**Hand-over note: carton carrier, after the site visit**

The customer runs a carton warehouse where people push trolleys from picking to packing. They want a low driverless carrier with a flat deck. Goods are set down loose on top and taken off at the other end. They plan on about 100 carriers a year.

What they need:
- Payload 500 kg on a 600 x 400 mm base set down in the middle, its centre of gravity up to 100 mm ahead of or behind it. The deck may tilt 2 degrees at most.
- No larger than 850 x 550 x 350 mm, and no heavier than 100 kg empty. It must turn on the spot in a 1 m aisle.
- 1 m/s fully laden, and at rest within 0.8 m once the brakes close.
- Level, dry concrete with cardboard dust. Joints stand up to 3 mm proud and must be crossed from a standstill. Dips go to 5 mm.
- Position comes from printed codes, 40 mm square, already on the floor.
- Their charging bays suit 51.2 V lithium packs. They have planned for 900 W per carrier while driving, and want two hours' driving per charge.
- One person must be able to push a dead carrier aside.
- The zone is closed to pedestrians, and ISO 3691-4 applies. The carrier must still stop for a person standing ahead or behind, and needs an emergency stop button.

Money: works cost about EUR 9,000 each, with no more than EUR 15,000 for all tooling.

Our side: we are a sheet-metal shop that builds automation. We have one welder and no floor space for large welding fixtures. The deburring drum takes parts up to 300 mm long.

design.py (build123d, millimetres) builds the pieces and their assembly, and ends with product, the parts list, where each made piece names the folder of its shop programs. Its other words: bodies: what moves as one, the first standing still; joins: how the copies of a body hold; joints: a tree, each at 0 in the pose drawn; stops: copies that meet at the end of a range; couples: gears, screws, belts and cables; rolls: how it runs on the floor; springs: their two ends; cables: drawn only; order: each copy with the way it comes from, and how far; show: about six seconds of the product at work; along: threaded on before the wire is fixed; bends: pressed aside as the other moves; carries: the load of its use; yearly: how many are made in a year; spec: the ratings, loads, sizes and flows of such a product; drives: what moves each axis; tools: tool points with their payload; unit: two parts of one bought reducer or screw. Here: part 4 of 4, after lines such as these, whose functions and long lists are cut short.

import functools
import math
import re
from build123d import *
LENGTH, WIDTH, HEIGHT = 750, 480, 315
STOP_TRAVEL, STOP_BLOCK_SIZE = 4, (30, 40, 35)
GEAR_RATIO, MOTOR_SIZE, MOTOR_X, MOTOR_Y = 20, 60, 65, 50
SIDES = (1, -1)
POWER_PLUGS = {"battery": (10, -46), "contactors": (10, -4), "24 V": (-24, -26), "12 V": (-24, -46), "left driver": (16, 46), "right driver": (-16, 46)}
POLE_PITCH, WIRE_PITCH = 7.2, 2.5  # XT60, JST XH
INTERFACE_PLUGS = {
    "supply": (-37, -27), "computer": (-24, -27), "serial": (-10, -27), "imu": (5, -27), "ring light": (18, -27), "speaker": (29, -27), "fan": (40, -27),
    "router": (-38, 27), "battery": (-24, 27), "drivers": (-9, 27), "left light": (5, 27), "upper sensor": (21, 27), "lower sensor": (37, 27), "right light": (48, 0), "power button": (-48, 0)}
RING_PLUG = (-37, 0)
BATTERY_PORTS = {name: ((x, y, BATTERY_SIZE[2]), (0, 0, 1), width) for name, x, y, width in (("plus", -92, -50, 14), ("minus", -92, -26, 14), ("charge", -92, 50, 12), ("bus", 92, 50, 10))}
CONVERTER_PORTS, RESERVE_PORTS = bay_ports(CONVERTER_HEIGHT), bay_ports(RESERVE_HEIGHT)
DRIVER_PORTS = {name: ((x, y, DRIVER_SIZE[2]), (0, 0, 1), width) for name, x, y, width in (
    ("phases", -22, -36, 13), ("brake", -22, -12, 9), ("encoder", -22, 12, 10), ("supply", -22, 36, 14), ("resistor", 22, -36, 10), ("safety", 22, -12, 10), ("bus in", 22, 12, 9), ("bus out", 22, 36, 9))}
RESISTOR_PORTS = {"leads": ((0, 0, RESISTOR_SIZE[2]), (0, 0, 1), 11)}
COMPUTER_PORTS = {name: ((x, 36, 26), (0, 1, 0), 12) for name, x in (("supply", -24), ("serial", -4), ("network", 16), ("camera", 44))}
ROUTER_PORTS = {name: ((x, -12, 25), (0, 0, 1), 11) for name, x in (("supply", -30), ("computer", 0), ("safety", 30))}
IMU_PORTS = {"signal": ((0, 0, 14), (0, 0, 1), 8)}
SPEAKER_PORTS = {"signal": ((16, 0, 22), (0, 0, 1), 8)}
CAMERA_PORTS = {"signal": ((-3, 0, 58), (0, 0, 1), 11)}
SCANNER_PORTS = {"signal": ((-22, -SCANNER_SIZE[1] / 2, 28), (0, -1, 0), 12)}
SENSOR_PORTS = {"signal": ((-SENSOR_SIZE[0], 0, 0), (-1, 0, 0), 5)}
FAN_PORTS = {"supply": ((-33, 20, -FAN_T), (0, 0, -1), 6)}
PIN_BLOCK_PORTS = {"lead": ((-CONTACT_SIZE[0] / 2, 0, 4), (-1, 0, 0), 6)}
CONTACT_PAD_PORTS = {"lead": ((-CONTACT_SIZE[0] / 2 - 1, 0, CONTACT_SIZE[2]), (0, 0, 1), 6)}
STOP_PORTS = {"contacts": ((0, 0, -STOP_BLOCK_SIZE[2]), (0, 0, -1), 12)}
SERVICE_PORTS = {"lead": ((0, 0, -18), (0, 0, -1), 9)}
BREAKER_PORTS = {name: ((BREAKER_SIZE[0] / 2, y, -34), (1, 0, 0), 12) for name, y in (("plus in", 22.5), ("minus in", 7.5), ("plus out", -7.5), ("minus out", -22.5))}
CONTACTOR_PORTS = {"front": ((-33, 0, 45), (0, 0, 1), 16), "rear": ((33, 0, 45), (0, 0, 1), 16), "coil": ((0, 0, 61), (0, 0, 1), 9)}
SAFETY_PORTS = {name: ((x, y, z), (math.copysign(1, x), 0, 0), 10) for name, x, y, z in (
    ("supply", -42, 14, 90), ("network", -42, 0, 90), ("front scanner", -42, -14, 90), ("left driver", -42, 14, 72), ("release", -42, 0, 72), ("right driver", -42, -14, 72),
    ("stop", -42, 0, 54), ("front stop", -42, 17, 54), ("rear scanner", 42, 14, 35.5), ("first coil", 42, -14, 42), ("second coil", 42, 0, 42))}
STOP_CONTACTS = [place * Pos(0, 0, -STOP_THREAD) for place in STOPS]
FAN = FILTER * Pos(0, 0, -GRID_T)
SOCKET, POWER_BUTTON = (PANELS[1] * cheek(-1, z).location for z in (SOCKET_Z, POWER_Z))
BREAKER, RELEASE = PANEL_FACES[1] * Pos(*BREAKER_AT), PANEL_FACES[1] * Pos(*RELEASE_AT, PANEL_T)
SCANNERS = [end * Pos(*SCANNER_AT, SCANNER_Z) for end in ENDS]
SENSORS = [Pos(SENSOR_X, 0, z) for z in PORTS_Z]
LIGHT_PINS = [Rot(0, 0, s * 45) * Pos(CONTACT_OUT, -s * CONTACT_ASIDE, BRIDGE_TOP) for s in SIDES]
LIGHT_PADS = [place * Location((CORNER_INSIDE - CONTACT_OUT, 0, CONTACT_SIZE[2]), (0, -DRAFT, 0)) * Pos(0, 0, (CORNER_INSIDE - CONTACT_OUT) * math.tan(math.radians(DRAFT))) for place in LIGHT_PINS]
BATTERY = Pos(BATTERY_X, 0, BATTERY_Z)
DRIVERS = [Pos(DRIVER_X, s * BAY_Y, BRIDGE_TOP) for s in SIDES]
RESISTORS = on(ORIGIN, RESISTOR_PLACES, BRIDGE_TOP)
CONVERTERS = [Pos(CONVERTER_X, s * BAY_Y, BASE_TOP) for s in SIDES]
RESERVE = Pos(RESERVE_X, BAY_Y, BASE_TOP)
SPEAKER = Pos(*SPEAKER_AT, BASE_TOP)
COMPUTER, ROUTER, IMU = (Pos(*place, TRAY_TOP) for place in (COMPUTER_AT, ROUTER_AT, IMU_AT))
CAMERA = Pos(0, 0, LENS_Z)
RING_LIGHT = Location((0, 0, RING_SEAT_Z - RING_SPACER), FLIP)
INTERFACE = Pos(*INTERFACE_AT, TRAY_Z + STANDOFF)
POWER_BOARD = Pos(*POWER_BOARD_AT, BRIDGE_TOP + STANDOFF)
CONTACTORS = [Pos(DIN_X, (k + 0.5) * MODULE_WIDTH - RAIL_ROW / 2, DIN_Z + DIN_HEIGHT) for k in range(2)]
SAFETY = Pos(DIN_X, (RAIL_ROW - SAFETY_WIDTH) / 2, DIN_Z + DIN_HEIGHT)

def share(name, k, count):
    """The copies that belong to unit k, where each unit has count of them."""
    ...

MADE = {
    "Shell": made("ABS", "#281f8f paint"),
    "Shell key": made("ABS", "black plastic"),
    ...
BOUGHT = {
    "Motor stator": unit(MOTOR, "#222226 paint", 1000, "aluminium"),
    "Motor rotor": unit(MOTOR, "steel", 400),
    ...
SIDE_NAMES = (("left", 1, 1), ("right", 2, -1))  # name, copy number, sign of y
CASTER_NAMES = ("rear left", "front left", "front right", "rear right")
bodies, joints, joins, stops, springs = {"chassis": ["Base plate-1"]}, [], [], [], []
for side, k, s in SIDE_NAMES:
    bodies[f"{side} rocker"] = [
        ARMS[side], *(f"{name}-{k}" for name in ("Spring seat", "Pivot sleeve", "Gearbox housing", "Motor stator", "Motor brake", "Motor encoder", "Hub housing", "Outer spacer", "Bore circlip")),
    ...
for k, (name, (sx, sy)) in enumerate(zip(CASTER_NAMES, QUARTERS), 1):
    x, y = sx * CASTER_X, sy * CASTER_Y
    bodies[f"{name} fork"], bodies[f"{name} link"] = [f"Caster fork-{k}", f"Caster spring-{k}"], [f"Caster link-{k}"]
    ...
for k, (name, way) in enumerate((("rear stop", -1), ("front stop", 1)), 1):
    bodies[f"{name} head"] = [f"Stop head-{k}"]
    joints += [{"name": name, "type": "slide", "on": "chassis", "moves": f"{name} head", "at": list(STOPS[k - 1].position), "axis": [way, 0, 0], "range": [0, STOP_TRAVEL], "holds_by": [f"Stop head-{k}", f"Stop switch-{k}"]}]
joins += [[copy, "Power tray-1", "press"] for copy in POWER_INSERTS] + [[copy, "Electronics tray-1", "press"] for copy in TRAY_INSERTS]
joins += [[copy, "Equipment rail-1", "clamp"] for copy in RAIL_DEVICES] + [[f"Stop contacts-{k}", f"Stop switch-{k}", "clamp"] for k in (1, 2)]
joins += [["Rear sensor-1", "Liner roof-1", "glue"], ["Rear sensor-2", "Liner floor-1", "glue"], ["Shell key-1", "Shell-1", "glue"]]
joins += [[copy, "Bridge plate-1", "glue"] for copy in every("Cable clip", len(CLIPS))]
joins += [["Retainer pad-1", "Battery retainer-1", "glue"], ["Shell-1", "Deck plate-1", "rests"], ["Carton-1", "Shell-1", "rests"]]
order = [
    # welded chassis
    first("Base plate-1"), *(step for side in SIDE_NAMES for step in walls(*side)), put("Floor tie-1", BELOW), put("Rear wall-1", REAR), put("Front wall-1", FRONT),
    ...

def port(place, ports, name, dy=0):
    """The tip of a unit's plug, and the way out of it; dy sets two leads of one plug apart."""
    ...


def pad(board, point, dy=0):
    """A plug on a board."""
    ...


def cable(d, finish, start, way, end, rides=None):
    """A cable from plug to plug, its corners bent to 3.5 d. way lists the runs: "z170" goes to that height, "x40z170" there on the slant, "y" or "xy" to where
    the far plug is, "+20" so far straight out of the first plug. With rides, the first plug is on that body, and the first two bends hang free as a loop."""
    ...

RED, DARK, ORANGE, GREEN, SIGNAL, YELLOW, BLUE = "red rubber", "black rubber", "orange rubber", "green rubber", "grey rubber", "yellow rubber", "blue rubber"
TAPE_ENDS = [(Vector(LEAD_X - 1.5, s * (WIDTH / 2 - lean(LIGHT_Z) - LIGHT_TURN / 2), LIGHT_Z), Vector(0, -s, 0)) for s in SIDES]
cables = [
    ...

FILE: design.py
    *(cable(2, DARK, end, f"y{s * 224} z192 xy z", port(place, CONTACT_PAD_PORTS, "lead")) for s, end, place in zip(SIDES, TAPE_ENDS, LIGHT_PADS)),  # these stay in the shell
    cable(5, RED, pad(POWER_BOARD, POWER_PLUGS["contactors"], -POLE_PITCH / 2), "z234 xy z", port(CONTACTORS[0], CONTACTOR_PORTS, "front")),
    cable(5, RED, port(CONTACTORS[1], CONTACTOR_PORTS, "front", -3), "z234 xy z", pad(POWER_BOARD, POWER_PLUGS["contactors"], POLE_PITCH / 2)),
    cable(5, RED, port(CONTACTORS[0], CONTACTOR_PORTS, "rear", -3), "z234 xy z", port(CONTACTORS[1], CONTACTOR_PORTS, "rear", -3)),
    cable(4, YELLOW, port(SCANNERS[0], SCANNER_PORTS, "signal"), "y x", port(SAFETY, SAFETY_PORTS, "rear scanner")),
    cable(5.5, RED, port(BREAKER, BREAKER_PORTS, "plus in"), "y8 z216 y-92 x z256 y z", port(BATTERY, BATTERY_PORTS, "plus")),
    cable(5.5, DARK, port(BREAKER, BREAKER_PORTS, "minus in"), "y0 z176 y-100 x z272 y z", port(BATTERY, BATTERY_PORTS, "minus")),
    cable(5.5, RED, port(BREAKER, BREAKER_PORTS, "plus out"), "y-56 z130 y-134 x-190 x-140y-98z160 x z205 y z", pad(POWER_BOARD, POWER_PLUGS["battery"], -POLE_PITCH / 2)),
    cable(5.5, DARK, port(BREAKER, BREAKER_PORTS, "minus out"), "y-72 z120 y-143 x-190 x-130y-112z160 x136 z220 xy z", pad(POWER_BOARD, POWER_PLUGS["battery"], POLE_PITCH / 2)),
    cable(6.5, DARK, pad(POWER_BOARD, POWER_PLUGS["left driver"]), "z250 xy z", port(DRIVERS[0], DRIVER_PORTS, "supply")),
    cable(6.5, DARK, pad(POWER_BOARD, POWER_PLUGS["right driver"]), "z231 xy z", port(DRIVERS[1], DRIVER_PORTS, "supply")),
    cable(2.5, RED, port(CONTACTORS[1], CONTACTOR_PORTS, "rear", 4), "z240 y-48 z220 x y z", port(RESISTORS[2], RESISTOR_PORTS, "leads", -2.5)),
    cable(2.5, RED, port(CONTACTORS[1], CONTACTOR_PORTS, "front", 4), "z240 x264 y-20 z220 y x z", port(RESISTORS[2], RESISTOR_PORTS, "leads", 2.5)),
    cable(4.5, ORANGE, port(DRIVERS[0], DRIVER_PORTS, "resistor"), "z212 xy z", port(RESISTORS[0], RESISTOR_PORTS, "leads")),
    cable(4.5, ORANGE, port(DRIVERS[1], DRIVER_PORTS, "resistor"), "z216 x y z", port(RESISTORS[1], RESISTOR_PORTS, "leads")),
    cable(3, BLUE, port(SAFETY, SAFETY_PORTS, "first coil"), "x284 y-64 x z244 y z", port(CONTACTORS[0], CONTACTOR_PORTS, "coil")),
    cable(3, BLUE, port(SAFETY, SAFETY_PORTS, "second coil"), "x284 y64 x z268 y z", port(CONTACTORS[1], CONTACTOR_PORTS, "coil")),
    cable(4, YELLOW, port(STOP_CONTACTS[0], STOP_PORTS, "contacts"), "x276 z50 x244 z140 y64 x92 y z180 x128 z x", port(SAFETY, SAFETY_PORTS, "stop")),  # its loop lets the rear panel out
    cable(4, YELLOW, port(STOP_CONTACTS[1], STOP_PORTS, "contacts"), "x-276 z128 y106 x-104 x-54y111z160 x140 z y x", port(SAFETY, SAFETY_PORTS, "front stop")),
    cable(4, YELLOW, port(SAFETY, SAFETY_PORTS, "left driver"), "x156 y x z", port(DRIVERS[0], DRIVER_PORTS, "safety")),
    cable(4, YELLOW, port(SAFETY, SAFETY_PORTS, "right driver"), "x156 y-40 x y z", port(DRIVERS[1], DRIVER_PORTS, "safety")),
    cable(4, YELLOW, port(RELEASE, SERVICE_PORTS, "lead", 2.3), "x-284 y128 x-190 x-140y98z160 x148 z y x", port(SAFETY, SAFETY_PORTS, "release")),
    cable(3, BLUE, port(RELEASE, SERVICE_PORTS, "lead", -2.3), "x-288 y124 x-200 z184 xy z", port(RESERVE, RESERVE_PORTS, "out")),
    cable(3, BLUE, port(CONVERTERS[0], CONVERTER_PORTS, "out", 3), "z174 xy z", port(RESERVE, RESERVE_PORTS, "in")),
    cable(4.5, BLUE, port(CONVERTERS[0], CONVERTER_PORTS, "out", -3), "z160 y140 x132 z204 y z x", port(SAFETY, SAFETY_PORTS, "supply")),
    cable(4.5, DARK, pad(POWER_BOARD, POWER_PLUGS["24 V"]), "z208 y84 z160 x y z", port(CONVERTERS[0], CONVERTER_PORTS, "in")),
    cable(4.5, DARK, pad(POWER_BOARD, POWER_PLUGS["12 V"]), "z198 y-84 z160 x-112 z128 y x z", port(CONVERTERS[1], CONVERTER_PORTS, "in")),
    cable(4.5, DARK, port(CONVERTERS[1], CONVERTER_PORTS, "out"), "z176 y-80 x-52 z260 x y z", pad(INTERFACE, INTERFACE_PLUGS["supply"])),
    cable(5.5, DARK, port(SOCKET, SERVICE_PORTS, "lead"), "+21 z216 y116 x z256 y z", port(BATTERY, BATTERY_PORTS, "charge")),
    cable(4, YELLOW, port(SCANNERS[1], SCANNER_PORTS, "signal"), "y-90 x-268 y-140 x-190 x-130z160 x144 y-108 z212 y z x", port(SAFETY, SAFETY_PORTS, "front scanner")),
    cable(4, BLUE, port(ROUTER, ROUTER_PORTS, "safety"), "z260 x112 z216 y z x", port(SAFETY, SAFETY_PORTS, "network")),
    cable(4, BLUE, port(COMPUTER, COMPUTER_PORTS, "camera"), "y-4 z200 y-32 x y z", port(CAMERA, CAMERA_PORTS, "signal")),
    cable(3, SIGNAL, port(COMPUTER, COMPUTER_PORTS, "serial"), "y0 xyz244 z", pad(INTERFACE, INTERFACE_PLUGS["serial"])),
    cable(4, DARK, pad(INTERFACE, INTERFACE_PLUGS["computer"]), "z256 xy10z y", port(COMPUTER, COMPUTER_PORTS, "supply")),
    cable(4, BLUE, port(COMPUTER, COMPUTER_PORTS, "network"), "y0 y30z264 xy z", port(ROUTER, ROUTER_PORTS, "computer")),
    cable(3, SIGNAL, port(POWER_BUTTON, SERVICE_PORTS, "lead"), "+12 x-256 z272 y176 x y z", pad(INTERFACE, INTERFACE_PLUGS["power button"])),
    cable(3.5, DARK, pad(INTERFACE, INTERFACE_PLUGS["router"]), "z258 xy z", port(ROUTER, ROUTER_PORTS, "supply")),
    cable(4, SIGNAL, pad(INTERFACE, INTERFACE_PLUGS["drivers"]), "z244 x164 y x z", port(DRIVERS[0], DRIVER_PORTS, "bus in")),
    cable(4, SIGNAL, port(DRIVERS[0], DRIVER_PORTS, "bus out"), "z272 x252 y z228 x z", port(DRIVERS[1], DRIVER_PORTS, "bus in")),
    cable(4, SIGNAL, port(BATTERY, BATTERY_PORTS, "bus"), "z250 xy z", pad(INTERFACE, INTERFACE_PLUGS["battery"])),
    cable(3, SIGNAL, port(IMU, IMU_PORTS, "signal"), "z252 xy z", pad(INTERFACE, INTERFACE_PLUGS["imu"])),
    cable(1.5, RED, port(SPEAKER, SPEAKER_PORTS, "signal", -WIRE_PITCH / 2), "z262 x y z", pad(INTERFACE, INTERFACE_PLUGS["speaker"], -WIRE_PITCH / 2)),
    cable(1.5, DARK, port(SPEAKER, SPEAKER_PORTS, "signal", WIRE_PITCH / 2), "z265 x y z", pad(INTERFACE, INTERFACE_PLUGS["speaker"], WIRE_PITCH / 2)),
    cable(1.5, RED, port(FAN, FAN_PORTS, "supply", -WIRE_PITCH / 2), "x290 z140 x y10 z236 y z", pad(INTERFACE, INTERFACE_PLUGS["fan"], -WIRE_PITCH / 2)),
    cable(1.5, DARK, port(FAN, FAN_PORTS, "supply", WIRE_PITCH / 2), "x293 z143 x y7 z239 y z", pad(INTERFACE, INTERFACE_PLUGS["fan"], WIRE_PITCH / 2)),
    cable(2, DARK, port(SENSORS[0], SENSOR_PORTS, "signal"), "x88 z236 x y z", pad(INTERFACE, INTERFACE_PLUGS["upper sensor"])),
    cable(2, DARK, port(SENSORS[1], SENSOR_PORTS, "signal"), "x268 y68 x160 z240 y x z", pad(INTERFACE, INTERFACE_PLUGS["lower sensor"])),
    cable(2, DARK, port(LIGHT_PINS[0], PIN_BLOCK_PORTS, "lead"), "+8 y84 x124 z240 x y z", pad(INTERFACE, INTERFACE_PLUGS["left light"])),
    cable(2, DARK, port(LIGHT_PINS[1], PIN_BLOCK_PORTS, "lead"), "+8 z y x116 z236 x z", pad(INTERFACE, INTERFACE_PLUGS["right light"])),
    cable(2.5, DARK, pad(RING_LIGHT, RING_PLUG), "z76 y-24 z196 x y-4 z240 y z", pad(INTERFACE, INTERFACE_PLUGS["ring light"])),
]

# The carrier stands on six sprung wheels, the casters' contacts 540 apart. Empty, each tyre carries 270 N and each caster 70 to 90 N.
# Under 500 kg it sinks 5; each tyre then carries 1550 N and each caster 600 to 730 N. 63 kg at the deck's end tilts it 0.5 degrees at most, 500 kg 155 off centre 1.1.
# The brakes' 690 N don't lock them, and stop it from 1.18 m/s in 0.6 m; with the load 100 ahead the grip is still 1030 N. A spin from rest asks 110 N m of the 250 N m of grip.
PAYLOAD_KG = 500
RATED_TORQUE, PEAK_TORQUE = 23, 46  # 1.27 N m through 20:1 at 90%
product = {
    "name": "Warehouse carrier AGV",
    "yearly": 100,
    "pieces": {**{name: {"folder": name.lower().replace(" ", "_"), **piece} for name, piece in MADE.items()}, **BOUGHT},
    "bodies": bodies,
    "joins": joins,
    "joints": joints,
    "stops": stops,
    "springs": springs,
    "bends": [[f"Load spring-{k}", f"Spring seat-{k}"] for _, k, _ in SIDE_NAMES],
    "couples": [{"follows": f"{side} motor", "drive": f"{side} drive", "ratio": s * GEAR_RATIO, "between": [f"Gearbox input-{k}", f"Gearbox output-{k}"], "unit": True} for side, k, s in SIDE_NAMES],
    "drives": [{"joint": f"{side} drive", "by": [f"Motor stator-{k}", f"Motor rotor-{k}"], "rated": RATED_TORQUE, "peak": PEAK_TORQUE, "speed": 900, "brake": True} for side, k, _ in SIDE_NAMES],
    "rolls": {"along": [-1, 0, 0], "wheels": [*([f"{side} drive", f"Tyre-{k}"] for side, k, _ in SIDE_NAMES), *([f"{name} roll", *share("Caster wheel", k, 2)] for k, name in enumerate(CASTER_NAMES, 1))]},
    "tools": [{"on": "Shell-1", "at": [0, 0, HEIGHT], "payload_kg": PAYLOAD_KG}],
    "carries": [{"on": ["Shell-1"], "newtons": 9.81 * PAYLOAD_KG}],
    "cables": cables,
    "order": order,
    "show": [
        {"light": True, "seconds": 0.5},
        {"move": {"roll": 600}, "seconds": 2},
        {"move": {f"{name} swivel": 180 for name in CASTER_NAMES}, "seconds": 1},
        {"move": {"roll": 0}, "seconds": 2},
        {"move": {"rear stop": STOP_TRAVEL, "front stop": STOP_TRAVEL}, "seconds": 0.5},
    ],
    "spec": {"size": [LENGTH, WIDTH, HEIGHT], "grams": 80000, "volts": 51.2, "watts": 900, "loads": [{"joint": f"{side} drive", "newton_metres": PEAK_TORQUE} for side, _, _ in SIDE_NAMES]},
}
